**Kick-off: tracked beach cleaning and patrol robot**

Our crews clean public beaches by hand at dawn and send a second team to patrol at night. One battery robot should do both. We build our own field equipment and need 40 a year.

**Work**
- Collect surface litter from cigarette ends (8 mm) to a lying drinks can (66 mm). Sift loose sand to 50 mm deep.
- Hold 25 kg of litter in a bin that lifts out without tools.
- Survive 1800 N head-on from one buried stone.
- Run 3 hours at an average of 900 W. It charges from our 58 V, 15 A chargers and stays below 60 V DC.
- Travel at 2.5 km/h or more.
- Carry our stock pan-tilt camera (foot 132 mm square, four M6 screws on a 106 mm square, 12 V, 40 W) with a clear view all round. Warn people by voice and by text.

**Ground and transport**
- Mean ground pressure at most 15 kPa with a full bin.
- Climb 1:6 beach ramps with a full bin, and load over 1:5 trailer ramps.
- At most 260 kg empty. At most 1.65 m long, 1.15 m wide and 1.0 m high in any working position.

**Surroundings**
- Salt spray, blown sand, rain, air up to 40 °C.
- Bathers come close. Emergency stops to ISO 13850 within reach at every corner, and no running nip open to a finger.
- Worn digging parts are changed one at a time, on the beach, with hand tools.

**Making it**
Our workshop is a sheet-metal and welding shop with two fitters. There is tooling money for one small tool, no more. Aim for a build cost of about €20,000 each.

# The design

## What the beach asks of the machine

Two cases size most of it. The first is the ramp. I plan on 205 kg, but it could grow to 236 kg, so I use 261 kg with litter. A 1:6 slope then takes 2560 N × 0.164 = 420 N. Soft sand at a drag of 0.25 takes 640 N more. The second is the stone: 1800 N on the digging edge.

## Tracks, a sieve and one hinged head

| Choice | Taken | Alternative, and why it loses |
|---|---|---|
| Running gear | Two rubber tracks, 150 wide | Four wheels at 261 kg and 15 kPa need 427 cm² each: tyres 200 wide and about 410 across, even sunk 30. They fill the side space that I need for cables |
| Pickup | Tined rotor, blade, sieve belt | Suction: a 100 mm duct at 50 m/s and 5 kPa takes 2 kW, against a 900 W average, and doesn't dig |
| Depth control | Rotor, blade and belt swing as one head | A blade moving alone travels 166, and opens a gap to a fixed belt |
| Shell | Folded aluminium sheet | Moulded covers need several large tools; we may buy one small one |

Litter goes over the blade and up the belt, at about 37° when picking, into a bin between the tracks. The 25 kg battery stands low at the tail, against the head's weight.

## Three heights for the head

The head hinges at y 545, z 480.

| Position | Blade edge | Under rotor tube |
|---|---|---|
| Travel, 8° up | 107 above ground | – |
| Litter, 4° down | 12 deep | 94 |
| Sifting, 9.5° down | 59 deep | 42 |

These heights are for hard ground. A can has room at the middle setting but not at the lowest, so deep sifting is a second pass. I must ask whether crews can spare it: a higher rotor would lift its tines further off the blade, which they now clear by 31 at its edge and 7 at its top.

Belt rods of 7 at a pitch of 12.7 leave 5.7, and the bin's slots are 6 wide. Both hold a cigarette end. A vibration motor hangs under the belt's acetal rails and another shakes the bin.

## The stone

Blade and scoop are screwed to a stainless square tube, 31.75 × 3, behind the blade. With pinned ends, 1800 × 650 / 4 = 293 N·m. Bent obliquely, its corner sees about 135 MPa, against a yield of 205.

At full depth the stone pulls the head down with 1800 × 0.54 = 970 N·m. The actuators' lever is 0.328 m, so each holds 1.48 kN plus about 0.2 kN of head weight. That assumes they share equally.

## Force at each axis

| Axis | Needs | Has |
|---|---|---|
| Track sprockets | 1060 N / 2 × 0.069 m = 37 N·m | 1 kW, worm 25:1: 62 N·m at 120 rpm |
| Head lift | 1.7 kN each, holding | Self-locking to 2.5 kN; moves 1.5 kN; uses 93 of 100 stroke |
| Rotor | Seven tines bending at about 20 N: 14 N·m | 400 W, worm 15:1: 15 N·m |
| Sieve belt | 10 kg of sand, about 90 N: 3 N·m | 250 W, worm 50:1: 25 N·m, kept for jams |
| Camera tilt | 1.7 kg, 30 off axis: 0.5 N·m | 2 N·m |
| Camera pan | Friction and wind only | 3 N·m |

Rated track torque pushes 2 × 62 / 0.069 = 1.8 kN, the stone's load. The 25 mm drive shaft sees 41 MPa in torsion at the 125 N·m peak, and about 94 MPa in bending from 3.6 kN of track pull 40 outside its bearing. Fatigue at its keyseats is still to be worked out. A 6205 bearing beside the sprocket takes the track's pull, and its housing shares one bored hole with the gearbox, which keeps them in line.

## Pieces and how we make them

| Pieces | Material | Process, and what it asks |
|---|---|---|
| Shell, lid, boxes | 5052, 1.5–3 | Laser, brake; some corners welded |
| Hull plates | S355, 4.76 | Laser; gearbox hole bored |
| Frame and track frames | S235 tube and plate | Saw, laser, weld, galvanise; closed tubes need drains |
| Head plates | S235, 4.76 | Laser, weld, powder coat |
| Blade, scoop, rotor tube, bin, cradle | 304 | Laser, brake or saw; passivated |
| Wheels | 6061 | Turned, hard anodised; seats masked |
| Heat sink | 6061 | Milled from bar; fins of 2.5 leave slots for a cutter 8 wide |
| Sprockets | S355 | Laser plate on turned hub; reamed after welding |
| Belt shafts, pins | 316 | Turned |
| Drive and pinion shafts | 42CrMo4 | Turned, keyseated, zinc plated |
| Tines | TPU | Moulded; four shallow flutes thin the core |
| Wear rails | Acetal | Sawn, drilled |

The tines take our one mould: 21 a robot is 840 a year. Each goes through the tube and is locked by its own M4 screw, so one changes without the others.

We buy tracks, gearmotors, actuators, belt, chain, bearings, battery, camera and the electric units, except for one controller board of our own design.

## Power and leads

The battery is 51.2 V, 60 Ah. Peaks of 134 A pass a 150 A fuse and an isolator; two contactors in series then feed the motor drivers. Four stop buttons, the lid switch and a plug in the charging socket open the safety relay, which drops the contactors and lets the track brakes close. A solar panel on the lid adds up to 80 W.

Leads run in the side spaces above the tracks, with slack at the head's hinge and the lid's. They enter the control box through split frames, plugs and all; the front cover's five leads plug into its rear wall. There are no hoses.

## Building and opening it

1. Weld the frame; fit track drives, cradle, rear wall, battery and switch box.
2. Build the head on a bench, lower it in and pin it from outside.
3. Fit bridge, control box, walls and nose.
4. Bolt on the track units; lever the tracks over the slackened idlers, which go back 22.
5. Add bin, front cover and lid.

For emptying, the lid opens 70°, two knobs come off, and the bin slides back 15 and lifts out.

## Check against the memo

- **Litter of 8 mm:** to be tested. Both sieves hold it, with openings at most 6 wide, but small bits that cling to the belt may miss the bin. At the litter setting the tines' tips pass about 1 above soft sand, so small litter must ride in on the layer that the blade lifts.
- **Lying can:** to be tested. Tine collars stand out from the tube by 6 and the ends of their screws by 7, and in sand the tracks' lugs sink by 12. Litter is therefore picked at 4° down: 94 − 12 − 7 = 75, which leaves 9 over a can, with the edge 24 deep. At 6.5° only 70 − 12 − 7 = 51 would be left, 15 too little. Between the blade's top and the screws' ends there are 81, 15 more than a can, so it must press into the sand that it rides on. How far the tracks sink beyond their lugs is to be measured in sand.
- **50 mm deep:** the edge reaches 59; sieving at that depth is to be tested.
- **25 kg, bin out without tools:** met for lifting out; the slotted floor's strength under shaking is to be worked out. The bin takes only 27 litres up to its front edge, so light litter fills it long before 25 kg. That is a miss; may crews empty it more often? The bin's shaking falls to 555 N / 35 kg, about 1.6 g, when full.
- **1800 N stone:** to be tested. Beam and actuators hold it at mid-blade; a stone at one end, which loads one actuator more, and the thin bridge tube that they hang from are not yet proven. If the head twists until one actuator takes it all, 970 / 0.328 = 3.0 kN and about 0.4 kN of head weight exceed its 2.5. Twist and tube must be worked out first; stronger actuators may be needed.
- **3 hours:** met with a new battery; 3072 Wh / 900 W = 3.4 h. Three hours take 88 % of the charge, which leaves little for ageing; below that capacity the battery must be replaced.
- **58 V chargers, under 60 V:** met on the chargers, at 58 V. The solar charger's top voltage and the braking motors' feedback must be measured.
- **Speed:** met; 9 × 48 mm × 120 rpm = 3.1 km/h, above 2.5.
- **Camera, voice, text:** met, with loudspeaker and front display; the camera's axis at 783 stands above the aerial's top at 689.
- **Ground pressure:** met; 2560 N / (0.672 × 0.30 m²) = 12.7 kPa, under 15.
- **Ramps:** 1:6 met in torque, 37 of 62 N·m; grip in loose sand and 1:5 are to be tested. With the head right up, the blade's edge allows about 13°; 1:5 is 11.3°, which leaves about 14 mm under the edge. A 15° ramp would catch it. The beam behind it hangs lower, at about 100, but a 1:5 ramp has risen only 412 × 0.2 = 82 there, which leaves 18; the ends of its screws, at 103 over 78, have 25. A ramp's thick foot, or tracks sunk in sand, would take from the 14 under the edge, so it must be tried on the trailers.
- **Mass:** not shown. 205 kg is planned, and 236 is only 24 under the limit; pieces, leads, covers and detector must be added up.
- **Size:** met while driving and digging, within 1650 × 1150 × 1000. 1493 long with the head up, 1004 wide, about 880 high with the camera tipped up. Only the lid, opened for emptying, reaches higher, to about 1380. If emptying counts as working, which I must ask, the lid has to be split.
- **Salt, sand, rain, 40 °C:** to be tested. I expect the control box to run 20 K above the air.
- **Stops at every corner:** four fitted, but about 460 high, where ISO 13850 recommends at least 600; they must be raised on posts. The circuit is to be tested to it.
- **No open nip:** missed. The driving chain wheel and the tracks' wheels are bare, the sieve belt is open from below, and the rotor is open below its hood. People must be kept away while it runs. The wheels and the belt's underside need covers that let sand out; the rotor's mouth must admit cans, so a safety-rated person detector has to stop the drives before anyone reaches it. Whether one copes with sun, rain and blown sand is to be tested.
- **Single wear parts:** met for the tines, each with its own screw, and for the blade, though its screws also hold the scoop, which needs its own.
- **One small tool:** met; it is the tines' mould. An extruded heat sink for the control box could need a die as well, so ours is milled from bar.
- **€20,000:** not costed, and the person detector will add a good deal; quotes must settle it. Folded sheet, welded tube, stock worm gearmotors and the single mould serve it.
- **40 a year, two fitters:** not shown. Hours per robot must be worked out, and turning, milling and moulding placed outside.

Other weak spots: the safety edge is too shallow to stop the robot from full speed, so sonars and camera must slow it first. Since these can fail, the person detector must stop it too.  The blade cuts 610 of a 1004 width, so passes overlap. How fast it may drive while sifting is to be found in sand.

## Before it meets bathers and trailers

The covers, the person detector, the stops' posts and the scoop's own screws aren't yet in the model that follows, and they hold up its release; so do the answers on bin, lid and second pass, and the sums and tests still open.

design.py (build123d, millimetres) builds the pieces and their assembly, and ends with product, the parts list, where each made piece names the folder of its shop programs. Its other words: bodies: what moves as one, the first standing still; joins: how the copies of a body hold; joints: a tree, each at 0 in the pose drawn; stops: copies that meet at the end of a range; loops: pins that close a linkage; couples: gears, screws, belts and cables; cables: drawn only; order: each copy with the way it comes from, and how far; show: about six seconds of the product at work; digs: goes into the ground; carries: the load of its use; yearly: how many are made in a year; spec: the ratings, loads, sizes and flows of such a product; drives: what moves each axis; tools: tool points with their payload. Part 1 of 5:

FILE: design.py
"""Tracked beach cleaning and patrol robot. The nose panel lies at y = 0, the robot's left is +x; pairs are (y, z) unless said."""
import math
from contextlib import contextmanager

from build123d import *


# ---- stock
SKIN, THIN, BIN_SHEET, MEDIUM, STOUT, PLATE, TAP_PLATE, THICK, TOOTH_PLATE = 1.9, 1.52, 1.21, 2.66, 3.04, 4.76, 7.94, 9.53, 15.88
TUBE, TUBE_WALL, GUIDE_WALL, TUBE_R, ACCESS_HOLE, DRAIN, DRAIN_IN = 38.1, 1.6, 2.8, 4, 17, 12, 14
SMALL_TUBE, SMALL_WALL = 31.75, 3
SEAM = 0.3  # root gap of a welded corner
CLEAR = {3: 3.4, 4: 4.5, 5: 5.5, 6: 6.6, 8: 9, 10: 11, 12: 13}
CLINCH_HOLE = {4: 5.4, 5: 6.4, 6: 8.7}
KEY = {25: (8, 7, 4), 20: (6, 6, 3.5), 18: (6, 6, 3.5), 14: (5, 5, 3), 25.4: (6.35, 6.35, 3.6)}  # width, height, depth in the shaft: DIN 6885, and ANSI B17.1 for 1 in
KEY_PLAY = 0.3


def step(origin, angle, along, across=0.0):
    """The point reached from origin by going along a line at that angle, and then to its left."""
    c, s = math.cos(math.radians(angle)), math.sin(math.radians(angle))
    return origin[0] + along * c - across * s, origin[1] + along * s + across * c


def heading(a, b):
    return math.degrees(math.atan2(b[1] - a[1], b[0] - a[0]))


# ---- body
HALF, LENGTH, NOSE_HALF, SWEEP = 475, 1250, 235, 65
FLOOR_Z, SKIRT_Z, SKIRT_IN = 295, 330, 30
CHAIN_GAP = 30  # in the right cheek's skirt: the rotor's chain rises into it for travel
WALL_Z, SEAL, RIM, LEDGE = 515, 2, 16, 25
FOAM, SEAL_BAND, RIM_RETURN, LIP_RETURN = 3, 6, 10, 12  # the foam is squeezed by a third
BROW_Z, FRONT_RISE = WALL_Z + SEAL + RIM, 0.8
NOSE_BROW_Z = BROW_Z - FRONT_RISE * SWEEP
NOSE_Z = NOSE_BROW_Z - RIM - SEAL
DECK_Z, DECK_HALF = 631, 430
DECK_Y = (DECK_Z - NOSE_BROW_Z) / FRONT_RISE
SPLIT_Y, RIDGE_Y, TAIL_Z, JOINT_GAP, LIP = 432, 540, 539, 1, 20
TAIL_HALF = HALF - (HALF - DECK_HALF) * (TAIL_Z - BROW_Z) / (DECK_Z - BROW_Z)
DECK_SEAL, DRIP_HALF, DRIP_Z, DRIP_ANGLE = (12, 1.5), 400, 518, 15  # the lip at the lid's tail sheds rain, and the lid is lifted by it
WINDOW, WINDOW_UP, WINDOW_MARGIN, PANE = (390, 80), 125, 12, 3
WINDOW_SCREWS = [(u * (WINDOW[0] / 2 + WINDOW_MARGIN), v * (WINDOW[1] / 2 + WINDOW_MARGIN)) for u in (-1, 0, 1) for v in (-1, 1)]
BROW_SCREW = (276, -83)  # on the front slope, from the window's middle
BUTTON_PITCH, BUTTON_Z, BUTTON_HOLE = 74, 402, 19.2
BUTTON_XS = [(k - 1.5) * BUTTON_PITCH for k in range(4)]
LAMP, SONAR, STOP = (121, 397), (30, 395), (221, 461)  # along the cheek from the nose panel, and height
LAMP_D, LAMP_HOLE, SONAR_HOLE, STOP_HOLE = 124, 100.5, 30.4, 22.3
NOSE_SCREW_Y, NOSE_SCREW_ZS = 17, (352, 440)
LATCH_YS, LATCH_SCREW_ZS, KEEPER_Z, KEEPER_PITCH = (345, 587, 1020), (486, 500), 526.5, 12
LATCH_PIN = (7, 474)  # out from the wall, height
SPEAKER, SPEAKER_HOLE, SPEAKER_PCD, FAN_HOLES = (890, 405), 86, 102, 82.5
VENT_D, VENT_HOLE, VENT_PITCH, LOUVRES = 100, 88, 16, 5
REAR_STOP, ISOLATOR, CHARGE_PORT = (446, 462), (-94, 450), (150, 450)  # (x, z)
LID_SWITCH, LID_SWITCH_PITCH = (-330, 1236), 22  # (x, y)
HINGE_X, HINGE_LONG, HINGE_LEAF, HINGE_SCREW = 207, 70, 25, (22, 19)
LID_AXIS, LID_OPEN = (SPLIT_Y, DECK_Z + 4), 70
HANDLE_Y, HANDLE_HALF = 512, 75
PANEL_HALF, PANEL_FROM, PANEL_TO, PANEL_THICK, CELLS_HALF, CELLS_FROM, CELL_COLUMNS, CELL_ROWS = 378, 10, 712, 2, 366, 52, 6, 12  # down the lid from its ridge
LID_SCREW_X, LID_SCREWS, PANEL_LEAD = 400, (128, 350, 572), (-300, 32)
CAMERA_Y, CAMERA_FOOT, CAMERA_HOLES, DAMPER_HIGH, NECK_HIGH, TILT_Z, PAN, TILT = 275, 132, 106, 18, 59, 783, 37, 14
POD_X, POD_D, POD_FRONT, POD_BACK, BARREL_D, BARREL_HALF = 96, 80, 60, 66, 108, 58
FIN, PUCK, MICROPHONE = (-172, 275), (-108, 232), (-254, 284)  # (x, y)
DECK_GROMMETS = [(-128, 345), (-160, 400), (52, 384)]

# ---- frame
HULL_X, HULL_Z, HULL_FRONT, TOWER_FRONT, TOWER_BACK, TOWER_Z = 342, 79, 470, 295, 572, 512
TOWER_HEEL = 554  # clears the belt's gearbox when the head is right up
HULL_OUT, FRAME_BACK = HULL_X + PLATE, LENGTH - SKIN
RAIL_Z, LOW_Z, HIGH_Z = FLOOR_Z + SKIN + TUBE / 2, 99, 474
RAIL_OUT, BACK_Y = HULL_OUT + TUBE, FRAME_BACK - TUBE / 2
CRADLE_YS, BOX_YS, FRONT_TUBE_Y = (735, 1005), (319, 459), 537
MOUNT_X, BOX_MOUNT_X, REAR_BOLT_X = 275, 244, 226
TOW_EYE, TOW_HOLE, TOW_R = (LENGTH + 20, HULL_Z + 21), 22, 21
BRACKET_WIDE, BRACKET_TOP_X, BRACKET_FOOT_X = 50, 458, 420
BRACKET_YS = (325, 940, FRAME_BACK - BRACKET_WIDE / 2)  # the last one's rib backs the rear wall beside its stop button
HULL_WINDOWS, BRACKET_RIB, RIB_HOLE_X, RIB_HOLE_ZS = ((500, 565), (590, 720), (885, 975)), 26, RAIL_OUT + 17, (322, 375, 428, 481)
DECK_SCREW, POST_HALF = (370, 357), 22  # (x, y): the front cover is screwed down on two posts
POST_BOLTS = [(DECK_SCREW[1] + u * 12, HIGH_Z) for u in (-1, 1)]
STRUT_X, STRUT_Z, STRUT_DOWN, STRUT_DEEP = RAIL_OUT + STOUT + 30, 440, 100, 30
BULKHEAD_Y, BULKHEAD_TOP, BULKHEAD_SCREWS = 1034, 470, [(1016, 170), (1016, 270)]
BATTERY, BATTERY_Y = (440, 162, 265), 1120
POLE_X, POLE_Y, POLE_D, POLE_HIGH, BOOT_D, BOOT_BORE = 46, BATTERY_Y + 60, 20, 14, 30, 19.2
TRAY_Z = LOW_Z + TUBE / 2
STRAP_YS, STRAP_SCREW_X = (1042, 1152), 237
STRAP_SCREW_YS, STRAP_TOE_Y = (1056, 1112), 1126
STRAP_EAR, STRAP_EAR_HIGH, STRAP_PLAY = 26, 60, 1
PAD, PAD_GAP, PAD_X = 8, 5.5, 198  # foam, squeezed by three tenths
STRAP_Z = TRAY_Z + STOUT + BATTERY[2] + PAD_GAP + STOUT
# the switch box on the strap shuts in the battery's poles, the switchgear, and the backs of isolator and charging socket
TAIL_FOAM, TAIL_GAP, TAIL_HOLE = 6, 4, 38  # foam, squeezed by a third
SWITCH_HALF, SWITCH_YS, SWITCH_TOP, SWITCH_TAB, SWITCH_LIP = 218, (STRAP_YS[0], FRAME_BACK - TAIL_GAP), STRAP_Z + 98, 22, 16
BATTERY_TOP, SWITCH_Z = TRAY_Z + STOUT + BATTERY[2], STRAP_Z + THIN
SWITCH_SCREWS = [(s * (SWITCH_HALF - 13), y) for s in (-1, 1) for y in (SWITCH_YS[0] + 40, SWITCH_YS[1] - 40)]
GLAND, GLAND_LONG = 16, 22
GLANDS = {"drive plus": (-1, 1114, 463), "panel": (-1, 1148, 466), "drive minus": (-1, POLE_Y, 436), "converters": (1, 1060, 466), "coils": (1, 1140, 466), "pilot": (1, 1180, 450)}  # side, y, z

# ---- track units
TRACK_X, TRACK_WIDE, TRACK_BASE, TRACK_LUG, HORN, TRACK_PITCH = 427, 150, 10, 12, 14, 48
ROLLER_R, IDLER_R, CARRIER_R, SPROCKET_R, SPROCKET_TEETH = 44, 58, 38, 64, 9
ROLLER_Z, BOGIE, ROLLER_PITCH, BOGIE_SWING = TRACK_LUG + TRACK_BASE + ROLLER_R, (741, 101), 224, 3
ROLLERS = [(BOGIE[0] + (k - 1.5) * ROLLER_PITCH, ROLLER_Z) for k in range(4)]
IDLER, SPROCKET, CARRIER_Y = (345, 147), (1142, 152), 780
TOP_RUN = heading(IDLER, SPROCKET) + math.degrees(math.asin((SPROCKET_R - IDLER_R) / math.dist(IDLER, SPROCKET)))
CARRIER = (CARRIER_Y, IDLER[1] + (IDLER_R - CARRIER_R) / math.cos(math.radians(TOP_RUN)) + (CARRIER_Y - IDLER[0]) * math.tan(math.radians(TOP_RUN)))
BEAM_HALF, BEAM_Z, BEAM_LOW, BEAM_FROM, BEAM_TO = 55, 128, 84.5, 410, 1055
ROLLER_HALF, IDLER_HALF, SEAL_WIDE, BEARING_WIDE, AXLE_WASHER = 48, 29, 7, 14, 2.5
TREAD_IN, TREAD_OUT, WHEEL_HUB_R, WAIST_R, THROAT_R, LUG_SLANT = 23, 43, 28, 22, 19, 14
BEARING_SINK, SEAT_D = SEAL_WIDE + BEARING_WIDE, 46.97  # a seal and a 6204 C3 are pressed into each end of a wheel, and are still tight at 70 C
BEAM_IN, BOGIE_IN = BEAM_HALF - PLATE, BEAM_HALF + 1.6
FORK_IN, IDLER_BACK = IDLER_HALF + BEAM_IN - ROLLER_HALF, 22  # the idler goes 22 back to free the track, and 16 forward
BLOCK_YS, BLOCK_BOLTS, BLOCK_Z = (FRONT_TUBE_Y, CRADLE_YS[1]), 35, 100  # each block lies over the end of a cross tube
BLOCK_WIDE, BLOCK_DEEP = 101.6, TRACK_X - BEAM_HALF - HULL_OUT
SLIDE, SLIDE_R, BRIDGE_Y, SLIDE_END, GUIDE_FROM, GUIDE_TO = 31.75, 2, 409, 570, 470, 600
GUIDE_Z = BEAM_Z + TUBE / 2
OUTER_BEARING_X, HUB_END_X, HUB_NECK, HUB_ROUGH_BORE, WEAR_SLEEVE = 380, 460, 40, 24, (39.9, 40.5, 9)  # the sleeve is 0.1 tight
# worm gearmotors, sizes 50, 40 and 30: width over the faces, centre distance, half length, bore, spigot, hole circle, screw, motor's size and length
TRACK_GEAR = dict(wide=87, centres=50, half=60, bore=25, spigot=70, circle=85, screw=8, motor=84, long=225)
BELT_GEAR = dict(wide=73, centres=40, half=50, bore=18, spigot=60, circle=75, screw=6, motor=60, long=125)
ROTOR_GEAR = dict(wide=63, centres=30, half=40, bore=14, spigot=50, circle=65, screw=6, motor=60, long=135)
SPIGOT = 2.5

# ---- pickup head
HEAD_X, HOOD_HALF, PIVOT = 325, 350, (545, 480)
HEAD_UP, HEAD_PICK, HEAD_DOWN = 8, 4, 9.5
HEAD_OUT = HEAD_X + PLATE
HOOD = [(-146, 179), (-146, 195), (-107, 252), (-43, 272), (-8, 254), (15, 257)]  # right up, its rear edge stands ahead of the nose
HOOD_SCREW_X, HOOD_SCREW_PITCH, HOOD_PILOT, HOOD_HOLE_X, STRIP = 338, 31, 28, -228, (19.05, 6.35, 50)
EDGE_Z, EDGE_SCREWS = 187, (-280, 0, 280)
CLIP_SCREW, CLIP_EYE, CLIP_THICK = (HOOD_SCREW_X, -HOOD_SCREW_PITCH / 2), (20, -4.3), 0.8  # a clip under that screw of the hood holds the safety edge's lead
ROTOR, TINE_R, TINE_D, TINE_PITCH, TINES, TINE_TWIST = (-38, 153), 100, 10, 30, 21, 45
ROTOR_D, ROTOR_WALL, ROTOR_HALF, PLUG = 38.1, 2, 318, 10
TINE_COLLAR, TINE_SCREW, TINE_LOCK = (14, 3), 4, 6  # each tine has its own screw, which crosses the tube that far beside it
TINE_RIB, TINE_DRAFT = 5, 2  # four shallow flutes thin a tine's core for the mould
BLADE_TIP, BLADE_ANGLE, BLADE_WIDE, BLADE_HALF, BLADE_TAPER = (-5, 26), 50, 78, 305, 28
BLADE_SCREW, BLADE_SCREW_XS, BLADE_SINK = 52, (-285, -171, -57, 57, 171, 285), 11.4
SCOOP_FROM, SCOOP_TO, HEEL = 30, 104, (38, -34)  # along the blade from its edge, and above its face
BLADE_BEAM, BLADE_BEAM_HALF = (SCOOP_FROM + SMALL_TUBE / 2, -PLATE - MEDIUM - SMALL_TUBE / 2), HEAD_X - TAP_PLATE  # its middle, in the same frame
BEAM_BOLTS, BEAM_DRAINS = [(u, BLADE_BEAM[1]) for u in (49, 86)], [(s * (BLADE_BEAM_HALF - DRAIN_IN), SCOOP_FROM + 8) for s in (-1, 1)]
CREST, CREST_LIP = step(BLADE_TIP, BLADE_ANGLE, SCOOP_TO, -PLATE), 20
FLAP_ANGLE, FLAP_TO, FLAP_THICK, FLAP_SCREW = 28, 98, 4, 11
PITCH, BELT_TEETH, CHAIN_TEETH = 12.7, 17, 13  # 08B
LOW_SHAFT, BELT_ANGLE, BELT_SPAN, BELT_CHAIN_XS, BELT_HALF, BELT_ROD = (170, 107), 33, 43.5 * PITCH, (-300, 0, 300), 310, 7
TOP_SHAFT, BELT_R = step(LOW_SHAFT, BELT_ANGLE, BELT_SPAN), BELT_TEETH * PITCH / (2 * math.pi)
CLEAT, CLEATS, CLEAT_HALF = 22, 13, 278
GUIDE_STRIP, GUIDE_HIGH, GUIDE_SLOPE, GUIDE_START = 50, 72, 35, 16  # the strips narrow the belt's lane to the bin's chute
GUIDE_MIDDLE, GUIDE_NOTCH = (GUIDE_START + BELT_SPAN) / 2, 11
BAR, RAIL, RAIL_HIGH, RAIL_XS, RAIL_START, TIES, SHAKER_BAR = 25.4, 15.875, 17.462, (-250, -90, 90, 250), 50, (125, 470), 280
RAIL_SCREWS = (*TIES, SHAKER_BAR)
TAKE_UP, LET_OFF = 20, 3  # the lower shaft goes 20 down for 3 % of wear, and 3 up to join the belt
JACK, JACK_LONG, JACK_OUT, JACK_LUG = 8, 40, 8.5, (18, 26)
TIE_THREAD, RAIL_SINK, TINE_HOLE, BLADE_LAND, BLADE_BEVEL, PIN_FLANGE, PIN_CIRCLE = 26, 11.8, 10.2, 0.5, 20, 5, 36
CHAIN_ANGLE, CHAIN_X, CHAIN_R, LINK_HIGH = 30, -388, CHAIN_TEETH * PITCH / (2 * math.pi), 11.8
PINION, CHAIN_TAKE_UP = step(ROTOR, CHAIN_ANGLE, 19.5 * PITCH), 10  # the rotor's bearings and the guard slide forward for 3 % of wear in the chain
MOTOR_FACE, MOTOR_ANGLE, MOTOR_FOOT, MOTOR_SEAT_R = 369, 60, (10, 75, 78), 44  # the foot from, to and above the belt's lower shaft
FLANGE_HOLES, FLANGE_END, FLANGE_THICK, FLANGE_HIGH, ROTOR_FLANGE_ANGLE = 90, 53.2, 11, 33, 35  # UCFL204
GUARD_X, GUARD_WIDE, GUARD_R, GUARD_SHORT, GUARD_LONG, GUARD_RAIL = -400, 40, 44, 105, 215, 22
GUARD_SCREWS, SPARE_HOLES = [(38, 59), (84, 59)], [(-70, 205), (-57, 216)]
LIFT_ROD, LIFT_ROD_D, LIFT_X, LIFT_PIN, EYE = (103, 250), 19.05, 242, (212, 490), 20  # upper pin
LIFT_LONG = math.dist(LIFT_ROD, LIFT_PIN)
LIFT_SADDLE, LIFT_WINDOW, LIFT_WINDOW_FROM = 12, (54, 20), 46  # a lift lug's band round the bridge tube, and its window, from the pin
SKIRT_NOTCH, LIFT_EAR = (110, 205), (71, 286)  # corners of a head plate: right up, the cheek's skirt lies in the notch
# vibration motors: diameter, length, height of the axis over the foot, and radius and width of the two half-round weights
SIEVE_SHAKER = dict(d=50, long=156, high=38, weight=21, wide=21)  # 450 N at 4500 rpm: 3.3 g on rails, upper run and 10 kg of sand
BIN_SHAKER = dict(d=60, long=144, high=44, weight=26.5, wide=18)  # 555 N at 3800 rpm
SIEVE_SHAKER_HOLES, SIEVE_SHAKER_THREAD = [(u * 26, 0) for u in (-1, 1)], 17

# ---- bin and control box
BIN_HALF, BIN_YS, BIN_ZS, BIN_EAR, SIEVE_SLOT, SIEVE_PITCH = 292, (694, 1014), (152, 350), 322, (60, 6), 16
BIN_Y, KNOB_X, RUBBER_HIGH = sum(BIN_YS) / 2, 310, 20
CHUTE_Z, CHUTE, CHUTE_ANGLE, CHUTE_HALF, APRON_TO = 298, 19, 35, BIN_HALF - 6, 40  # the cleats stay 47 from the chute's steel and 27 from its rubber apron
APRON_SCREWS = [(k * 130, FLAP_SCREW) for k in range(-2, 3)]
CRADLE_Z, CRADLE_HALF, CRADLE_FRONT, CRADLE_BACK = TRAY_Z + RUBBER_HIGH, 297, 661, 1022
SHAKER_TUBE, SHAKER_WALL, SHAKER_FOOT, GRIP = (25.4, 76.2), 2, 10, (90, 26)
GRIPS = [(BIN_Y + v * 100, BIN_ZS[1] - 40) for v in (-1, 1)]
SHAKER_Z, SHAKER_HOLES = 182, [(u * 30, v * 26) for u in (-1, 1) for v in (-1, 1)]
BOX_HALF, BOX_FRONT, BOX_BACK, BOX_HIGH, BOX_LIP, GASKET_GAP, UNIT_FOOT = 262, 265, 525, 90, 22, 2, 3.5
BOX_Z = HIGH_Z + TUBE / 2 + RUBBER_HIGH
BOX_Y, BOX_TOP, CHASSIS_Z = (BOX_FRONT + BOX_BACK) / 2, BOX_Z + BOX_HIGH, BOX_Z + SKIN + PLATE
BOX_SCREW_OUT, BOX_SCREW_PITCH = 13, 125
BOX_SIDE_SCREWS = [(k * BOX_SCREW_PITCH, y) for k in range(-2, 3) for y in (BOX_FRONT - BOX_SCREW_OUT, BOX_BACK + BOX_SCREW_OUT)]
BOX_END_SCREWS = [(s * (BOX_HALF + BOX_SCREW_OUT), BOX_Y + v * BOX_SCREW_PITCH / 2) for s in (1, -1) for v in (-1, 1)]
BOX_SCREWS = BOX_SIDE_SCREWS + BOX_END_SCREWS
ENTRY_Z, ENTRY_PITCH, ENTRY_WAYS, ENTRY_SCREW, ENTRY_HIGH = BOX_Z + 57, 17, 12, 112, 24
BOX_SOCKETS = [(100 + 32 * k, BOX_Z + 67) for k in range(5)]  # (x, z) on the rear wall, under the lid: the front cover's five leads plug in here
FUSES_AT, FUSES, FUSES_SCREW = (-190, BOX_Z + 46), (84, 40, 60), 49  # the drive fuses go through the rear wall too, and are changed from outside under the open lid
FUSES_SCREWS = [(u * FUSES_SCREW, 0) for u in (-1, 1)]
SINK, SINK_BASE, SINK_Y, SINK_SCREW_XS = (310, 92, 40), 6, sum(BOX_YS) / 2, (-148, -45, 45, 148)  # with its fan, 90 W warm the box by about 20 K
SINK_FINS, SINK_FIN, SINK_PITCH, SINK_FOOT = 8, 2.5, 10.5, 4  # the slots suit a cutter 8 wide
BOARD, BOARD_AT, BOARD_HOLES, STANDOFF = (140, 90), (30, 330), [(u * 65, v * 40) for u in (-1, 1) for v in (-1, 1)], 8
PLUGS = {"supply": (-60, -12), "safety relay": (59, 8), "computer": (61, -8), "drivers": (61, -22), "right actuator": (-42, 37), "shaker": (0, 37), "left actuator": (42, 37),
         "right lamp": (-51, -37), "right sonar": (-38, -37), "left sonar": (38, -37), "left lamp": (51, -37), **{f"button {k}": ((k - 1.5) * 15, -37) for k in range(3)}}  # on the board
# bought electric units: middle (x, y), size, and the height of the face that they stand on
UNITS = {
    "Navigation computer": ((-176, 330), (120, 90, 36), CHASSIS_Z),
    "Router": ((-78, 330), (60, 90, 26), CHASSIS_Z),
    "Safety relay": ((132, 330), (45, 90, 30), CHASSIS_Z),
    "Converter 12 V": ((195, 330), (62, 90, 30), CHASSIS_Z),
    "Sieve driver": ((-190, 425), (62, 44, 16), CHASSIS_Z),
    "Rotor driver": ((-115, 455), (60, 100, 28), CHASSIS_Z),
    "Track driver": ((0, 455), (150, 100, 34), CHASSIS_Z),
    "Belt driver": ((115, 455), (60, 100, 28), CHASSIS_Z),
    "Converter 24 V": ((190, 455), (62, 100, 30), CHASSIS_Z),
    "Second contactor": ((-172, 1097), (58, 66, 60), SWITCH_Z),
    "Solar charger": ((158, 1097), (110, 76, 28), SWITCH_Z),
    "First contactor": ((-100, 1097), (58, 66, 60), SWITCH_Z),
    "Charge fuse": ((84, 1097), (30, 76, 30), SWITCH_Z),
    "Main fuse": ((POLE_X, 1097), (36, 76, 30), SWITCH_Z),
    "Branch fuse": ((-12, 1097), (36, 76, 30), SWITCH_Z),
}
POWER_UNITS, TERMINALS = ("Track driver", "Second contactor", "First contactor", "Branch fuse", "Main fuse", "Charge fuse"), 14  # heavy leads leave their terminal blocks sideways


# ======== features, used inside BuildPart ========
def side(x):
    """The sketch plane (y, z) at that x; it looks toward +x."""
    return Plane.YZ.offset(x)


def level(z):
    return Plane.XY.offset(z)


def front(y):
    """The sketch plane (x, z) at that y; it looks toward -y."""
    return Plane.XZ.offset(-y)


def oblong(u0, u1, v0, v1, r=0):
    return [(u0, v0, r), (u1, v0, r), (u1, v1, r), (u0, v1, r)]


def centred(wide, high, r=0, at=(0, 0)):
    return oblong(at[0] - wide / 2, at[0] + wide / 2, at[1] - high / 2, at[1] + high / 2, r)


def circle_of(centre, d, count, first=45):
    return [step(centre, first + k * 360 / count, d / 2) for k in range(count)]


def pads(plane, outlines, depth, mode=Mode.ADD):
    """Extrudes outlines of (u, v) or (u, v, corner radius)."""
    faces = []
    for outline in outlines:
        with BuildSketch(plane) as drawn:
            turning = sum(a[0] * b[1] - a[1] * b[0] for a, b in zip(outline, outline[1:] + outline[:1]))
            Polygon(*[p[:2] for p in outline[::1 if turning > 0 else -1]], align=None)
            for u, v, r in [p for p in outline if len(p) > 2 and p[2]]:
                fillet(drawn.vertices().sort_by_distance((u, v, 0))[0], r)
        faces += drawn.sketch.faces()
    extrude(faces, amount=depth, dir=plane.z_dir, mode=mode)


def pad(plane, outline, depth, mode=Mode.ADD):
    pads(plane, [outline], depth, mode)


def cut(plane, outline, depth):
    pads(plane, [outline], depth, Mode.SUBTRACT)


def bosses(plane, centres, d, depth, mode=Mode.ADD):
    with BuildSketch(plane) as drawn:
        with Locations(*centres):
            Circle(d / 2)
    extrude(drawn.sketch, amount=depth, mode=mode)


def holes(plane, centres, d, depth):
    bosses(plane, centres, d, depth, Mode.SUBTRACT)


def slots(plane, centres, long, wide, depth, angle=0, mode=Mode.SUBTRACT):
    with BuildSketch(plane) as drawn:
        with Locations(*centres):
            SlotOverall(long, wide, rotation=angle)
    extrude(drawn.sketch, amount=depth, mode=mode)


def turned(profile, at=Plane.XY, mode=Mode.ADD):
    """Revolves (radius, height) points about the normal of a plane."""
    with BuildSketch(Plane(at.origin, x_dir=at.x_dir, z_dir=-at.y_dir)) as drawn:
        Polygon(*profile, align=None)
    revolve(drawn.sketch, Axis(at.origin, at.z_dir), mode=mode)


def both_ends(half):
    """A profile that is the same at both ends, from its upper half."""
    return half + [(r, -z) for r, z in reversed(half)]


def hexagon(flats):
    return circle_of((0, 0), flats / math.cos(math.radians(30)), 6, 0)


def keyseat(d, middle, long):
    """A round-ended keyseat on the +x side of a shaft along z."""
    wide, _, deep = KEY[d]
    slots(side(d / 2 - deep), [(0, middle)], long, wide, deep + 1, 90)


def keyway(d, z0, z1):
    """A hub's keyway, on the +x side of a bore along z."""
    wide, high, deep = KEY[d]
    cut(level(z0), oblong(0, d / 2 + high - deep + KEY_PLAY, -wide / 2, wide / 2), z1 - z0)


def square_tube(long, wall=TUBE_WALL, size=TUBE, at=(0, 0)):
    """A length of square tube along x; the frame's, unless said."""
    pad(side(-long / 2), centred(size, size, TUBE_R, at), long)
    cut(side(-long / 2), centred(size - 2 * wall, size - 2 * wall, TUBE_R - wall, at), long)


def folded(walls, bends, thick, inward, relief=0, radius=None):
    """Sheet metal. walls: the corners of each flat on one face of the sheet; the metal lies toward inward from the first.
    bends: pairs of flats, each hanging on one named before. Where other flats meet, a seam is left. relief: a notch at each end of a bend."""
    radius = radius or thick
    walls = [[Vector(p) for p in wall] for wall in walls]
    sides = lambda wall: list(zip(wall, wall[1:] + wall[:1]))
    normal = lambda wall: sum((a.cross(b) for a, b in sides(wall)), Vector()).normalized()

    def shared(i, j):
        for m, (a, b) in enumerate(sides(walls[i])):
            way = (b - a).normalized()
            for n, (c, d) in enumerate(sides(walls[j])):
                low, high = sorted(((c - a).dot(way), (d - a).dot(way)))
                if (c - a).cross(way).length + (d - a).cross(way).length < 0.01 and min(high, (b - a).length) - max(low, 0) > 1:
                    return m, n, way, (d - c).dot(way) > 0

    if normal(walls[0]).dot(Vector(inward)) > 0:
        walls[0].reverse()
    for i, j in bends:
        if shared(i, j)[3]:
            walls[j].reverse()
    normals, setback, folds = [normal(wall) for wall in walls], [[0.0] * len(wall) for wall in walls], []
    for i, j in [(i, j) for i in range(len(walls)) for j in range(i + 1, len(walls)) if shared(i, j)]:
        m, n, way, _ = shared(i, j)
        angle = math.atan2(normals[i].cross(normals[j]).dot(way), normals[i].dot(normals[j]))
        reach = thick * (angle > 0) + radius * ((i, j) in bends)
        setback[i][m] = setback[j][n] = reach * math.tan(abs(angle) / 2) + SEAM / 2 * ((i, j) not in bends)
        if (i, j) in bends:
            folds.append((i, m, j, n, way, angle))
    flats = []
    for wall, up, back in zip(walls, normals, setback):
        ins = [up.cross(b - a).normalized() for a, b in sides(wall)]
        flats.append([p + (ins[k] * (back[k] - c * back[k - 1]) + ins[k - 1] * (back[k - 1] - c * back[k])) / (1 - c * c) for k, p in enumerate(wall) for c in [ins[k].dot(ins[k - 1])]])
    solids = [Solid.extrude(Face(Wire.make_polygon(flat)), -up * thick) for flat, up in zip(flats, normals)]
    for i, m, j, n, way, angle in folds:
        (a, b), (c, d), up = sides(flats[i])[m], sides(flats[j])[n], normals[i]
        start, end = a + way * (max(0, (d - a).dot(way)) + relief), b + way * (min(0, (c - b).dot(way)) - relief)
        edge = Face(Wire.make_polygon([start, end, end - up * thick, start - up * thick]))
        axis = Axis(start - up * (radius + thick), way) if angle > 0 else Axis(start + up * radius, -way)
        solids.append(Solid.revolve(edge, abs(math.degrees(angle)), axis))
    add(solids[0].fuse(*solids[1:], tol=1e-4))


def strip(points, u0, u1, across="x"):
    """The flats of a bent strip whose section is points, from u0 to u1 across."""
    place = {"x": lambda u, p: (u, *p), "y": lambda u, p: (p[0], u, p[1])}[across]
    return [[place(u0, a), place(u1, a), place(u1, b), place(u0, b)] for a, b in zip(points, points[1:])]


def in_row(count):
    return [(k, k + 1) for k in range(count - 1)]


class Loop:
    """The path of a track or chain round wheels (centre, radius), listed anticlockwise."""

    def __init__(self, wheels):
        after = [heading(a, b) - math.degrees(math.acos((ra - rb) / math.dist(a, b))) for (a, ra), (b, rb) in zip(wheels, wheels[1:] + wheels[:1])]
        self.wraps = [(centre, r, after[k - 1], (after[k] - after[k - 1]) % 360) for k, (centre, r) in enumerate(wheels)]
        self.runs = [math.dist(step(a, first + wrap, ra), step(b, first + wrap, rb)) for (a, ra, first, wrap), (b, rb, _, _) in zip(self.wraps, self.wraps[1:] + self.wraps[:1])]
        self.length = sum(self.runs) + sum(r * math.radians(wrap) for _, r, _, wrap in self.wraps)

    def spot(self, s):
        """The point at s along the path, and the angle of the outward normal there."""
        s %= self.length
        for (centre, r, first, wrap), run in zip(self.wraps, self.runs):
            arc = r * math.radians(wrap)
            if s <= arc + run + 1e-6:
                angle = first + math.degrees(min(s, arc) / r)
                return step(centre, angle, r, max(s - arc, 0)), angle
            s -= arc + run

    def band(self, plane, inner, outer, wide):
        with BuildSketch(plane) as drawn:
            for grow, mode in ((outer, Mode.ADD), (inner, Mode.SUBTRACT)):
                with BuildLine():
                    for (a, ra, first, wrap), (b, rb, _, _) in zip(self.wraps, self.wraps[1:] + self.wraps[:1]):
                        ThreePointArc(*[step(a, first + wrap * k / 2, ra + grow) for k in range(3)])
                        Line(step(a, first + wrap, ra + grow), step(b, first + wrap, rb + grow))
                make_face(mode=mode)
        extrude(drawn.sketch, amount=wide, dir=plane.z_dir)

    def studs(self, count, phase, section):
        """A section of (outward, along) points at each of count even places."""
        return [[step(*self.spot((k + phase) * self.length / count), out, along) for out, along in section] for k in range(count)]


# ======== planes and places that several pieces share ========
SLOPE = Plane((0, 0, NOSE_BROW_Z), x_dir=(1, 0, 0), z_dir=(0, -FRONT_RISE, 1)).shift_origin(Vector(0, 0, NOSE_BROW_Z) + Vector(0, 1, FRONT_RISE).normalized() * WINDOW_UP)
LID = Plane((0, RIDGE_Y, DECK_Z), x_dir=(1, 0, 0), z_dir=(0, DECK_Z - TAIL_Z, LENGTH - RIDGE_Y))
STRUT_TOP = tuple(LID.from_local_coords((0, STRUT_DOWN, -STRUT_DEEP)))[1:]
STRUT_FOOT = (BRACKET_YS[1], STRUT_Z)
TRACK_LOOP = Loop([(centre, r + TRACK_BASE / 2) for centre, r in ((SPROCKET, SPROCKET_R), (IDLER, IDLER_R), (ROLLERS[0], ROLLER_R), (ROLLERS[3], ROLLER_R))])
TRACK_LINKS = round(TRACK_LOOP.length / TRACK_PITCH)
BELT_LOOP, CHAIN_LOOP = Loop([(TOP_SHAFT, BELT_R), (LOW_SHAFT, BELT_R)]), Loop([(PINION, CHAIN_R), (ROTOR, CHAIN_R)])
CAMERA_SCREWS = [(u * CAMERA_HOLES / 2, CAMERA_Y + v * CAMERA_HOLES / 2) for u in (-1, 1) for v in (-1, 1)]
DAMPER_SCREWS = [(u * 38, CAMERA_Y + v * 22) for u in (-1, 1) for v in (-1, 1)]
LID_SWITCH_SCREWS = [(LID_SWITCH[0] + u * LID_SWITCH_PITCH / 2, LID_SWITCH[1]) for u in (-1, 1)]
REAR_BOLTS = [(s * REAR_BOLT_X, z) for s in (-1, 1) for z in (LOW_Z, RAIL_Z)]
RIB_BOLTS = [(s * RIB_HOLE_X, z) for s in (-1, 1) for z in RIB_HOLE_ZS[1::2]]
DECK_SCREWS = [(s * DECK_SCREW[0], DECK_SCREW[1]) for s in (1, -1)]
SINK_SCREWS, FAN_SCREWS = [(x, SINK_Y) for x in SINK_SCREW_XS], circle_of((0, 0), FAN_HOLES * math.sqrt(2), 4)
FLAP_SCREWS = [(x, FLAP_SCREW) for x in BLADE_SCREW_XS]
FUSE_WALL = Plane((FUSES_AT[0], BOX_BACK, FUSES_AT[1]), x_dir=(-1, 0, 0), z_dir=(0, 1, 0))
POLES = [(s * POLE_X, POLE_Y) for s in (-1, 1)]


def cheek(s, spot):
    """The plane of the left (s = 1) or right (s = -1) cheek at a fitting; it looks outward."""
    way = Vector(s * (HALF - NOSE_HALF), SWEEP, 0).normalized()
    return Plane(Vector(s * NOSE_HALF, 0, spot[1]) + way * spot[0], x_dir=way * s, z_dir=(way * s).cross(Vector(0, 0, 1)))


def hinge_screws(way):
    return [(s * HINGE_X + u * HINGE_SCREW[0], SPLIT_Y + way * HINGE_SCREW[1]) for s in (-1, 1) for u in (-1, 1)]


def keeper_screws(ys):
    return [(y + u * KEEPER_PITCH / 2, KEEPER_Z) for y in ys for u in (-1, 1)]


def unit_screws(name):
    (x, y), (_, deep, _), _ = UNITS[name]
    return [(x, y + v * (deep / 2 + 6)) for v in (-1, 1)]


def screws_on(z):
    return [p for name, unit in UNITS.items() if unit[2] == z for p in unit_screws(name)]


def flange_bolts(centre, angle):
    return [step(centre, angle, u * FLANGE_HOLES / 2) for u in (-1, 1)]


def hood_seats():
    """The middle of each of the hood's two screwed flats, on its underside, and its slope."""
    return [(step(a, heading(a, b), math.dist(a, b) / 2, -THIN), heading(a, b)) for a, b in (HOOD[1:3], HOOD[2:4])]


def sloped(point, angle, x=0):
    """A plane through (y, z) that rises at that angle; u is x, v runs up the slope."""
    return Plane((x, *point), x_dir=(1, 0, 0), z_dir=(0, *step((0, 0), angle, 0, 1)))


# ======== body ========
def make_left_wall():
    return side_wall(1)


def make_right_wall():
    return side_wall(-1)


def side_wall(s):
    """Side and cheek in one, with the bevelled skirt, the floor above the track and the ledge for the covers."""
    rake = SWEEP / (HALF - NOSE_HALF)
    skirt_y = lambda x: (x - NOSE_HALF) * rake + SKIRT_IN * math.hypot(1, rake)
    inner, nose, floor_in = HALF - SKIRT_IN, NOSE_HALF, RAIL_OUT + 1
    walls = [
        [(HALF, SWEEP, SKIRT_Z), (HALF, LENGTH, SKIRT_Z), (HALF, LENGTH, WALL_Z), (HALF, SWEEP, WALL_Z)],
        [(HALF, SWEEP, SKIRT_Z), (HALF, SWEEP, WALL_Z), (nose, 0, NOSE_Z), (nose, 0, SKIRT_Z)],
        [(HALF, SWEEP, SKIRT_Z), (HALF, LENGTH, SKIRT_Z), (inner, LENGTH, FLOOR_Z), (inner, skirt_y(inner), FLOOR_Z)],
        [(inner, TOWER_FRONT, FLOOR_Z), (inner, LENGTH, FLOOR_Z), (floor_in, LENGTH, FLOOR_Z), (floor_in, TOWER_FRONT, FLOOR_Z)],
        [(HALF, SWEEP + 12, WALL_Z), (HALF, LENGTH, WALL_Z), (HALF - LEDGE, LENGTH, WALL_Z), (HALF - LEDGE, SWEEP + 12, WALL_Z)],
        [(nose, 0, SKIRT_Z + 8), (nose, 0, NOSE_Z - 8), (nose, LEDGE + 3, NOSE_Z - 8), (nose, LEDGE + 3, SKIRT_Z + 8)],
    ]
    gap = [-CHAIN_X + u * CHAIN_GAP / 2 for u in (1, -1) if s < 0]
    ends = [[(x, (x - nose) * rake, SKIRT_Z), (min(x, inner), skirt_y(min(x, inner)), FLOOR_Z)] for x in (HALF, *gap, nose)]
    walls += [[a[0], *b, a[1]] for a, b in zip(ends[::2], ends[1::2])]
    outside = side(s * HALF)
    with BuildPart() as part:
        folded([[(s * x, y, z) for x, y, z in wall] for wall in walls], [(0, 1), (0, 2), (2, 3), (0, 4), *[(1, k) for k in range(5, len(walls))]], SKIN, (-s, 0, 0))
        for spot, d in ((LAMP, LAMP_HOLE), (SONAR, SONAR_HOLE), (STOP, STOP_HOLE)):
            holes(cheek(s, spot), [(0, 0)], d, -SKIN)
        holes(side(s * nose), [(NOSE_SCREW_Y, z) for z in NOSE_SCREW_ZS], CLEAR[5], s * SKIN)
        holes(outside, [(y, z) for y in LATCH_YS for z in LATCH_SCREW_ZS], CLEAR[4], -s * SKIN)
        holes(level(WALL_Z), [(s * BRACKET_TOP_X, y) for y in BRACKET_YS], CLEAR[6], -SKIN)
        holes(level(FLOOR_Z), [(s * BRACKET_FOOT_X, y) for y in BRACKET_YS], CLEAR[6], SKIN)
        if s > 0:
            holes(outside, [SPEAKER], SPEAKER_HOLE, -SKIN)
            holes(outside, circle_of(SPEAKER, SPEAKER_PCD, 4), CLEAR[4], -SKIN)
        else:
            holes(outside, [SPEAKER], VENT_HOLE + 0.4, SKIN)
            holes(outside, circle_of(SPEAKER, FAN_HOLES * math.sqrt(2), 4), CLEAR[4], SKIN)
    return part.part


def make_nose_panel():
    half, low, high = NOSE_HALF, SKIRT_Z + 8, NOSE_Z - 8
    with BuildPart() as part:
        folded([*strip([(0, NOSE_Z), (0, SKIRT_Z)], -half, half), *strip([(0, SKIRT_Z), (SKIRT_IN, FLOOR_Z)], 4 - half, half - 4),
                *strip([(0, NOSE_Z), (LIP, NOSE_Z)], 4 - half, half - 4),
                *[[(x, 0, low), (x, 0, high), (x, LEDGE + 3, high), (x, LEDGE + 3, low)] for x in (-half, half)]], [(0, k) for k in range(1, 5)], SKIN, (0, 1, 0))
        holes(front(0), [(x, BUTTON_Z) for x in BUTTON_XS], BUTTON_HOLE, -SKIN)
        holes(side(-half), [(NOSE_SCREW_Y, z) for z in NOSE_SCREW_ZS], CLEAR[5], 2 * half)
    return part.part


def make_rear_wall():
    edge, notch, low, high = HALF - SKIN - 0.5, TOW_EYE[1] + TOW_R + 8, SKIRT_Z + 8, WALL_Z - 8
    half = [(edge, WALL_Z), (edge, SKIRT_Z + 1), (edge - SKIRT_IN + 1, FLOOR_Z + 2.5), (HULL_OUT, FLOOR_Z + 2.5), (HULL_OUT, notch), (HULL_X - 1, notch), (HULL_X - 1, HULL_Z)]
    with BuildPart() as part:
        folded([[(x, LENGTH, z) for x, z in half + [(-x, z) for x, z in reversed(half)]], *strip([(LENGTH, WALL_Z), (LENGTH - LEDGE, WALL_Z)], 2 - RAIL_OUT, RAIL_OUT - 2),
                *[[(x, LENGTH, low), (x, LENGTH, high), (x, LENGTH - LEDGE, high), (x, LENGTH - LEDGE, low)] for x in (-edge, edge)]], [(0, 1), (0, 2), (0, 3)], SKIN, (0, -1, 0))
        holes(front(LENGTH), REAR_BOLTS, CLEAR[6], SKIN)
        holes(front(LENGTH), RIB_BOLTS, CLEAR[5], SKIN)
        holes(level(WALL_Z), LID_SWITCH_SCREWS, CLEAR[4], -SKIN)
        holes(front(LENGTH), [(s * REAR_STOP[0], REAR_STOP[1]) for s in (-1, 1)] + [ISOLATOR, CHARGE_PORT], STOP_HOLE, SKIN)
    return part.part


def make_front_cover():
    """Deck, front slope, two side slopes and the rim in one blank; the corner seams are welded and dressed."""
    back, low = SPLIT_Y - JOINT_GAP / 2, BROW_Z - RIM
    nose, brow, deck = (NOSE_HALF, 0, NOSE_BROW_Z), (HALF, SWEEP, BROW_Z), (DECK_HALF, DECK_Y, DECK_Z)
    flip = lambda wall: [(-x, y, z) for x, y, z in wall]
    slope = [deck, (DECK_HALF, back, DECK_Z), (HALF, back, BROW_Z), brow]
    rim = [brow, (HALF, back, BROW_Z), (HALF, back, low), (HALF, SWEEP, low)]
    cheek_rim = [nose, brow, (HALF, SWEEP, low), (NOSE_HALF, 0, NOSE_BROW_Z - RIM)]
    walls = [*strip([(DECK_Y, DECK_Z), (back, DECK_Z)], -DECK_HALF, DECK_HALF), [nose, brow, deck, *flip([deck, brow, nose])],
             slope, flip(slope), rim, flip(rim), cheek_rim, flip(cheek_rim), *strip([(0, NOSE_BROW_Z), (0, NOSE_BROW_Z - RIM)], -NOSE_HALF, NOSE_HALF),
             *strip([(back, DECK_Z), (back, DECK_Z - LIP), (back - LIP_RETURN, DECK_Z - LIP)], LIP - DECK_HALF, DECK_HALF - LIP),
             *[strip([(s * HALF, low), (s * (HALF - RIM_RETURN), low)], SWEEP + 12, back, "y")[0] for s in (1, -1)]]
    with BuildPart() as part:
        folded(walls, [(0, 1), (0, 2), (0, 3), (2, 4), (3, 5), (1, 6), (1, 7), (1, 8), (0, 9), (9, 10), (4, 11), (5, 12)], SKIN, (0, 0, -1), relief=1)
        cut(SLOPE, centred(*WINDOW, 1), -SKIN)
        holes(SLOPE, WINDOW_SCREWS + [BROW_SCREW], CLEAR[3], -SKIN)
        holes(level(DECK_Z), DAMPER_SCREWS, CLEAR[6], -SKIN)
        holes(level(DECK_Z), DECK_SCREWS, CLEAR[5], -SKIN)
        holes(level(DECK_Z), hinge_screws(-1) + [MICROPHONE], CLEAR[4], -SKIN)
        holes(level(DECK_Z), [FIN] + DECK_GROMMETS, 12, -SKIN)
        holes(side(-HALF), keeper_screws(LATCH_YS[:1]), CLEAR[3], 2 * HALF)
    return part.part


def make_camera_support():
    top = DECK_Z - SKIN
    with BuildPart() as part:
        folded(strip([(CAMERA_Y - 45, top - LIP), (CAMERA_Y - 45, top), (CAMERA_Y + 45, top), (CAMERA_Y + 45, top - LIP)], -140, 140), in_row(3), STOUT, (0, 1, 0))
        holes(level(top), DAMPER_SCREWS, CLEAR[6], -STOUT)
    return part.part


def make_cover_post():
    """Bolted to the hull plate; its height sets the squeeze of the seals. Drawn about the deck's screw, with x = 0 on the hull plate."""
    top, out = DECK_Z - SKIN, DECK_SCREW[0] - HULL_OUT
    with BuildPart() as part:
        folded(strip([(0, HIGH_Z - 12), (0, top), (out + 12, top)], -POST_HALF, POST_HALF, "y"), in_row(2), STOUT, (1, 0, 0))
        holes(side(0), [(y - DECK_SCREW[1], z) for y, z in POST_BOLTS], CLEAR[6], STOUT)
        holes(level(top), [(out, 0)], CLINCH_HOLE[5], -STOUT)
    return part.part


def make_window():
    with BuildPart() as part:
        pad(Plane.XY, centred(WINDOW[0] + 4 * WINDOW_MARGIN, WINDOW[1] + 4 * WINDOW_MARGIN, 5), PANE)
        holes(Plane.XY, WINDOW_SCREWS, 4, PANE)
    return part.part

def make_lid_top():
    start, edge = SPLIT_Y + JOINT_GAP / 2, SKIN
    with BuildPart() as part:
        folded([[(-DECK_HALF, RIDGE_Y, DECK_Z), (DECK_HALF, RIDGE_Y, DECK_Z), (TAIL_HALF, LENGTH, TAIL_Z), (-TAIL_HALF, LENGTH, TAIL_Z)],
                *strip([(RIDGE_Y, DECK_Z), (start, DECK_Z)], -DECK_HALF, DECK_HALF),
                *strip([(start, DECK_Z), (start, DECK_Z - LIP), (start + LIP_RETURN, DECK_Z - LIP)], LIP - DECK_HALF, DECK_HALF - LIP),
                *strip([(LENGTH, TAIL_Z), (LENGTH, DRIP_Z)], edge - TAIL_HALF, TAIL_HALF - edge),
                *strip([(LENGTH, DRIP_Z), step((LENGTH, DRIP_Z), -DRIP_ANGLE, LIP)], -DRIP_HALF, DRIP_HALF)], [(0, 1), (1, 2), (2, 3), (0, 4), (4, 5)], SKIN, (0, 0, -1))
        holes(level(DECK_Z), hinge_screws(1), CLEAR[4], -SKIN)
        holes(level(DECK_Z), [(s * HANDLE_HALF, HANDLE_Y) for s in (-1, 1)], CLEAR[3], -SKIN)
        holes(LID, [(s * LID_SCREW_X, v) for s in (-1, 1) for v in LID_SCREWS], CLEAR[4], -SKIN)
        holes(LID, [PANEL_LEAD], 12, -SKIN)
    return part.part


def make_left_lid_side():
    return lid_side(1)


def make_right_lid_side():
    return lid_side(-1)


def lid_side(s):
    """The bevel that runs out toward the tail, with its rim; its upper edge butts against the lid's top."""
    start, low = SPLIT_Y + JOINT_GAP / 2, BROW_Z - RIM
    bevel = [(HALF, start, BROW_Z), (HALF, LENGTH, BROW_Z), (TAIL_HALF, LENGTH, TAIL_Z), (DECK_HALF, RIDGE_Y, DECK_Z), (DECK_HALF, start, DECK_Z)]
    rim = [(HALF, start, BROW_Z), (HALF, LENGTH, BROW_Z), (HALF, LENGTH, low), (HALF, start, low)]
    (foot,) = strip([(HALF, low), (HALF - RIM_RETURN, low)], start, LENGTH - 3, "y")
    down = Vector(HALF - DECK_HALF, 0, BROW_Z - DECK_Z).normalized() * 0.92 * SKIN
    bevel[2:] = [tuple(Vector(p) + down) for p in bevel[2:]]
    with BuildPart() as part:
        folded([[(s * x, y, z) for x, y, z in wall] for wall in (bevel, rim, foot)], in_row(3), SKIN, (-s, 0, 0))
        holes(side(s * HALF), keeper_screws(LATCH_YS[1:]), CLEAR[3], -s * SKIN)
    return part.part


def make_left_lid_stiffener():
    return lid_stiffener(1)


def make_right_lid_stiffener():
    return lid_stiffener(-1)


def lid_stiffener(s):
    """An angle under the lid, deep at the gas strut's stud; drawn in the lid's plane."""
    web, first, last = s * RAIL_OUT, STRUT_DOWN - 50, LID_SCREWS[-1] + 30
    with BuildPart() as part:
        folded([[(web, first, -SKIN), (web, last, -SKIN), (s * (LID_SCREW_X + 12), last, -SKIN), (s * (LID_SCREW_X + 12), first, -SKIN)],
                [(web, first, -SKIN), (web, last, -SKIN), (web, last, -22), (web, STRUT_DOWN + 60, -45), (web, first, -45)]], in_row(2), STOUT, (0, 0, -1))
        holes(level(-SKIN), [(s * LID_SCREW_X, v) for v in LID_SCREWS], CLEAR[4], -STOUT)
        holes(side(web), [(STRUT_DOWN, -STRUT_DEEP)], 8.4, s * STOUT)
    return part.part


def make_wall_seal():
    with BuildPart() as part:
        pad(Plane.XY, oblong(-SEAL_BAND / 2, SEAL_BAND / 2, SWEEP + 14, LENGTH - 4), FOAM)
    return part.part


def make_deck_seal():
    """Closes the joint between front cover and lid, and is squeezed by a third."""
    with BuildPart() as part:
        pad(Plane.XY, centred(2 * (DECK_HALF - LIP - 2), DECK_SEAL[0]), DECK_SEAL[1])
    return part.part


# ======== frame ========
def make_hull_plate():
    """The gearbox's and the bearing housing's spigots share one bored hole, which keeps them in line. The eye at the tail is for towing and lashing."""
    rail_top, eye_back, eye_top = RAIL_Z + TUBE / 2, TOW_EYE[0] + TOW_R, TOW_EYE[1] + TOW_R
    with BuildPart() as part:
        pad(Plane.YZ, [(HULL_FRONT, HULL_Z, 10), (eye_back, HULL_Z, TOW_R - 2), (eye_back, eye_top, TOW_R - 2), (FRAME_BACK, eye_top, 5), (FRAME_BACK, rail_top),
                       (TOWER_HEEL, rail_top, 10), (TOWER_BACK, PIVOT[1] - 20, 30), (TOWER_BACK, TOWER_Z, 15), (TOWER_FRONT, TOWER_Z, 5), (TOWER_FRONT, FLOOR_Z - 5, 5), (HULL_FRONT - 50, FLOOR_Z - 5, 20), (HULL_FRONT, FLOOR_Z - 55, 20)], PLATE)
        cut(Plane.YZ, oblong(TOWER_FRONT + 40, TOWER_HEEL - 42, rail_top + 8, HIGH_Z - 34, 20), PLATE)
        pads(Plane.YZ, [oblong(y0, y1, 136, 286, 20) for y0, y1 in HULL_WINDOWS], PLATE, Mode.SUBTRACT)
        holes(Plane.YZ, [SPROCKET], TRACK_GEAR["spigot"], PLATE)
        holes(Plane.YZ, [TOW_EYE], TOW_HOLE, PLATE)
        holes(Plane.YZ, circle_of(SPROCKET, TRACK_GEAR["circle"], 4), CLEAR[8], PLATE)
        holes(Plane.YZ, [(y + u * BLOCK_BOLTS, BLOCK_Z) for y in BLOCK_YS for u in (-1, 1)], CLEAR[12], PLATE)
        holes(Plane.YZ, POST_BOLTS, CLEAR[6], PLATE)
        holes(Plane.YZ, [(y, HIGH_Z) for y in BOX_YS], CLEAR[10], PLATE)
        holes(Plane.YZ, [PIVOT], 20, PLATE)
        holes(Plane.YZ, circle_of(PIVOT, PIN_CIRCLE, 2, 90) + BULKHEAD_SCREWS, 5, PLATE)
    return part.part


def make_frame_rail():
    with BuildPart() as part:
        square_tube(FRAME_BACK - TOWER_FRONT - 5)
    return part.part


def drilled_tube(half, x=0, way=(0, 0, 1)):
    """The drains in its underside also let the zinc through. Screws at x clamp the wall toward way only, and are reached through the other."""
    face = Plane((0, 0, 0), x_dir=(1, 0, 0), z_dir=way)
    with BuildPart() as part:
        square_tube(2 * half)
        holes(level(-TUBE / 2), [(s * (half - DRAIN_IN), 0) for s in (-1, 1)], DRAIN, TUBE_WALL)
        if x:
            holes(face.offset(TUBE / 2), [(-x, 0), (x, 0)], CLEAR[6], -TUBE_WALL)
            holes(face.offset(-TUBE / 2), [(-x, 0), (x, 0)], ACCESS_HOLE, TUBE_WALL)
    return part.part


def make_front_tube():
    return drilled_tube(HULL_X)


def make_cross_tube():
    return drilled_tube(HULL_X, MOUNT_X)


def make_rear_tube():
    return drilled_tube(HULL_X, REAR_BOLT_X, (0, 1, 0))


def make_bridge_tube():
    return drilled_tube(HULL_X - THICK, BOX_MOUNT_X)


def make_bridge_end():
    with BuildPart() as part:
        pad(Plane.YZ, oblong(BOX_YS[0] - 23, BOX_YS[1] + 23, HIGH_Z - 24, HIGH_Z + 24, 4), THICK)
        holes(Plane.YZ, [(y, HIGH_Z) for y in BOX_YS], 10, THICK)
        holes(Plane.YZ, POST_BOLTS, 6, THICK)
        slots(Plane.YZ, [((POST_BOLTS[1][0] + BOX_YS[1] - TUBE / 2) / 2, HIGH_Z)], 50, 26, THICK)
    return part.part


def make_left_wall_bracket():
    return wall_bracket(1)


def make_right_wall_bracket():
    return wall_bracket(-1)


def wall_bracket(s):
    """Carries a wall by its ledge and its floor. The rib on its rear edge takes knocks from the side, and the harness is tied to it."""
    top, foot, half = WALL_Z - SKIN, FLOOR_Z + SKIN, BRACKET_WIDE / 2
    web = strip([(s * x, z) for x, z in ((HALF - 7, top), (RAIL_OUT, top), (RAIL_OUT, foot), (BRACKET_FOOT_X + 15, foot))], -half, half, "y")
    rib = [(s * x, half, z) for x, z in ((RAIL_OUT, foot + 8), (RAIL_OUT, top - 8), (RAIL_OUT + BRACKET_RIB, top - 8), (RAIL_OUT + BRACKET_RIB, foot + 8))]
    with BuildPart() as part:
        folded([*web, rib], [(0, 1), (1, 2), (1, 3)], STOUT, (0, 0, -1))
        holes(level(top), [(s * BRACKET_TOP_X, 0)], CLINCH_HOLE[6], -STOUT)
        holes(level(foot), [(s * BRACKET_FOOT_X, 0)], CLINCH_HOLE[6], STOUT)
        holes(side(s * RAIL_OUT), [(0, STRUT_Z)], 8.4, s * STOUT)
        holes(front(half), [(s * RIB_HOLE_X, z) for z in RIB_HOLE_ZS], CLEAR[5], STOUT)
    return part.part


def make_lift_lug():
    """A saddle round the front, underside and back of the bridge tube. The weld runs along the face away from the actuator, and returns across both top corners."""
    root, back, top, low = BOX_YS[0] - TUBE / 2, BOX_YS[0] + TUBE / 2 + LIFT_SADDLE, HIGH_Z + TUBE / 2, HIGH_Z - TUBE / 2 - LIFT_SADDLE
    slope = heading(LIFT_PIN, (root, (top + low) / 2))
    with BuildPart() as part:
        pad(Plane.YZ, [(root - LIFT_SADDLE, low, 20), (back, low, LIFT_SADDLE), (back, top, 4), (root, top), (LIFT_PIN[0] - 16, LIFT_PIN[1] + 18, 14), (LIFT_PIN[0] - 16, LIFT_PIN[1] - 16, 14)], PLATE)
        cut(Plane.YZ, centred(TUBE + SEAM, 2 * TUBE, TUBE_R, (BOX_YS[0], top)), PLATE)
        slots(Plane.YZ, [step(LIFT_PIN, slope, LIFT_WINDOW_FROM)], *LIFT_WINDOW, PLATE, slope)
        holes(Plane.YZ, [LIFT_PIN], 10.3, PLATE)
    return part.part


def make_battery_tray():
    with BuildPart() as part:
        pad(Plane.XY, oblong(-STRAP_SCREW_X - 11, STRAP_SCREW_X + 11, CRADLE_YS[1], BACK_Y, 5), STOUT)
        pads(Plane.XY, [centred(180, 136, 20, (s * 110, BATTERY_Y)) for s in (-1, 1)], STOUT, Mode.SUBTRACT)
        holes(Plane.XY, [(s * STRAP_SCREW_X, y) for s in (-1, 1) for y in STRAP_SCREW_YS], CLINCH_HOLE[6], STOUT)
    return part.part


def make_battery_strap():
    """Its pads hold the battery down; ears on its legs reach round the four corners at half height, and hold it fore and aft."""
    leg, foot, toe = BATTERY[0] / 2 + STOUT + 3, TRAY_Z + STOUT + STOUT, STRAP_SCREW_X + 10
    ear_ys = [BATTERY_Y + v * (BATTERY[1] / 2 + STRAP_PLAY + STOUT) for v in (-1, 1)]
    low, high = [BATTERY_TOP - BATTERY[2] / 2 + v * STRAP_EAR_HIGH / 2 for v in (-1, 1)]
    fore, aft = [[(y, foot), (y, low), (ear, low), (ear, high), (y, high), (y, STRAP_Z)] for y, ear in zip(STRAP_YS, ear_ys)]
    with BuildPart() as part:
        toes = [strip([(s * leg, foot), (s * toe, foot)], STRAP_YS[0], STRAP_TOE_Y, "y")[0] for s in (-1, 1)]
        legs = [[(s * leg, *p) for p in fore + aft[::-1]] for s in (-1, 1)]
        ears = [wall for s in (-1, 1) for y in ear_ys for wall in strip([(y, low), (y, high)], s * leg, s * (leg - STRAP_EAR))]
        folded([toes[0], legs[0], *strip([(-leg, STRAP_Z), (leg, STRAP_Z)], *STRAP_YS, "y"), legs[1], toes[1], *ears], in_row(5) + [(1, 5), (1, 6), (3, 7), (3, 8)], STOUT, (0, 0, -1))
        holes(level(foot), [(s * STRAP_SCREW_X, y) for s in (-1, 1) for y in STRAP_SCREW_YS], CLEAR[6], -STOUT)
        holes(level(STRAP_Z), screws_on(SWITCH_Z), CLINCH_HOLE[4], -STOUT)
        cut(side(-leg), oblong(STRAP_YS[0] + 25, STRAP_YS[1] - 25, foot + 40, STRAP_Z - 40, 20), 2 * leg)
    return part.part


def make_battery_pad():
    with BuildPart() as part:
        pad(Plane.XY, centred(36, 100, 3), PAD)
    return part.part


def make_bulkhead():
    low, high, toe = TRAY_Z + 6, RAIL_Z, BULKHEAD_Y - 30
    lips = [strip([(BULKHEAD_Y, BULKHEAD_TOP), (BULKHEAD_Y + 14, BULKHEAD_TOP)], s * (SWITCH_HALF + 10), s * (HULL_X - 10))[0] for s in (-1, 1)]
    with BuildPart() as part:
        folded([*strip([(BULKHEAD_Y, low), (BULKHEAD_Y, BULKHEAD_TOP)], -HULL_X, HULL_X), *lips,
                *[[(x, BULKHEAD_Y, low), (x, BULKHEAD_Y, high), (x, toe, high), (x, toe, low)] for x in (-HULL_X, HULL_X)]], [(0, k) for k in range(1, 5)], SKIN, (0, -1, 0))
        holes(side(-HULL_X), BULKHEAD_SCREWS, CLEAR[5], 2 * HULL_X)
    return part.part
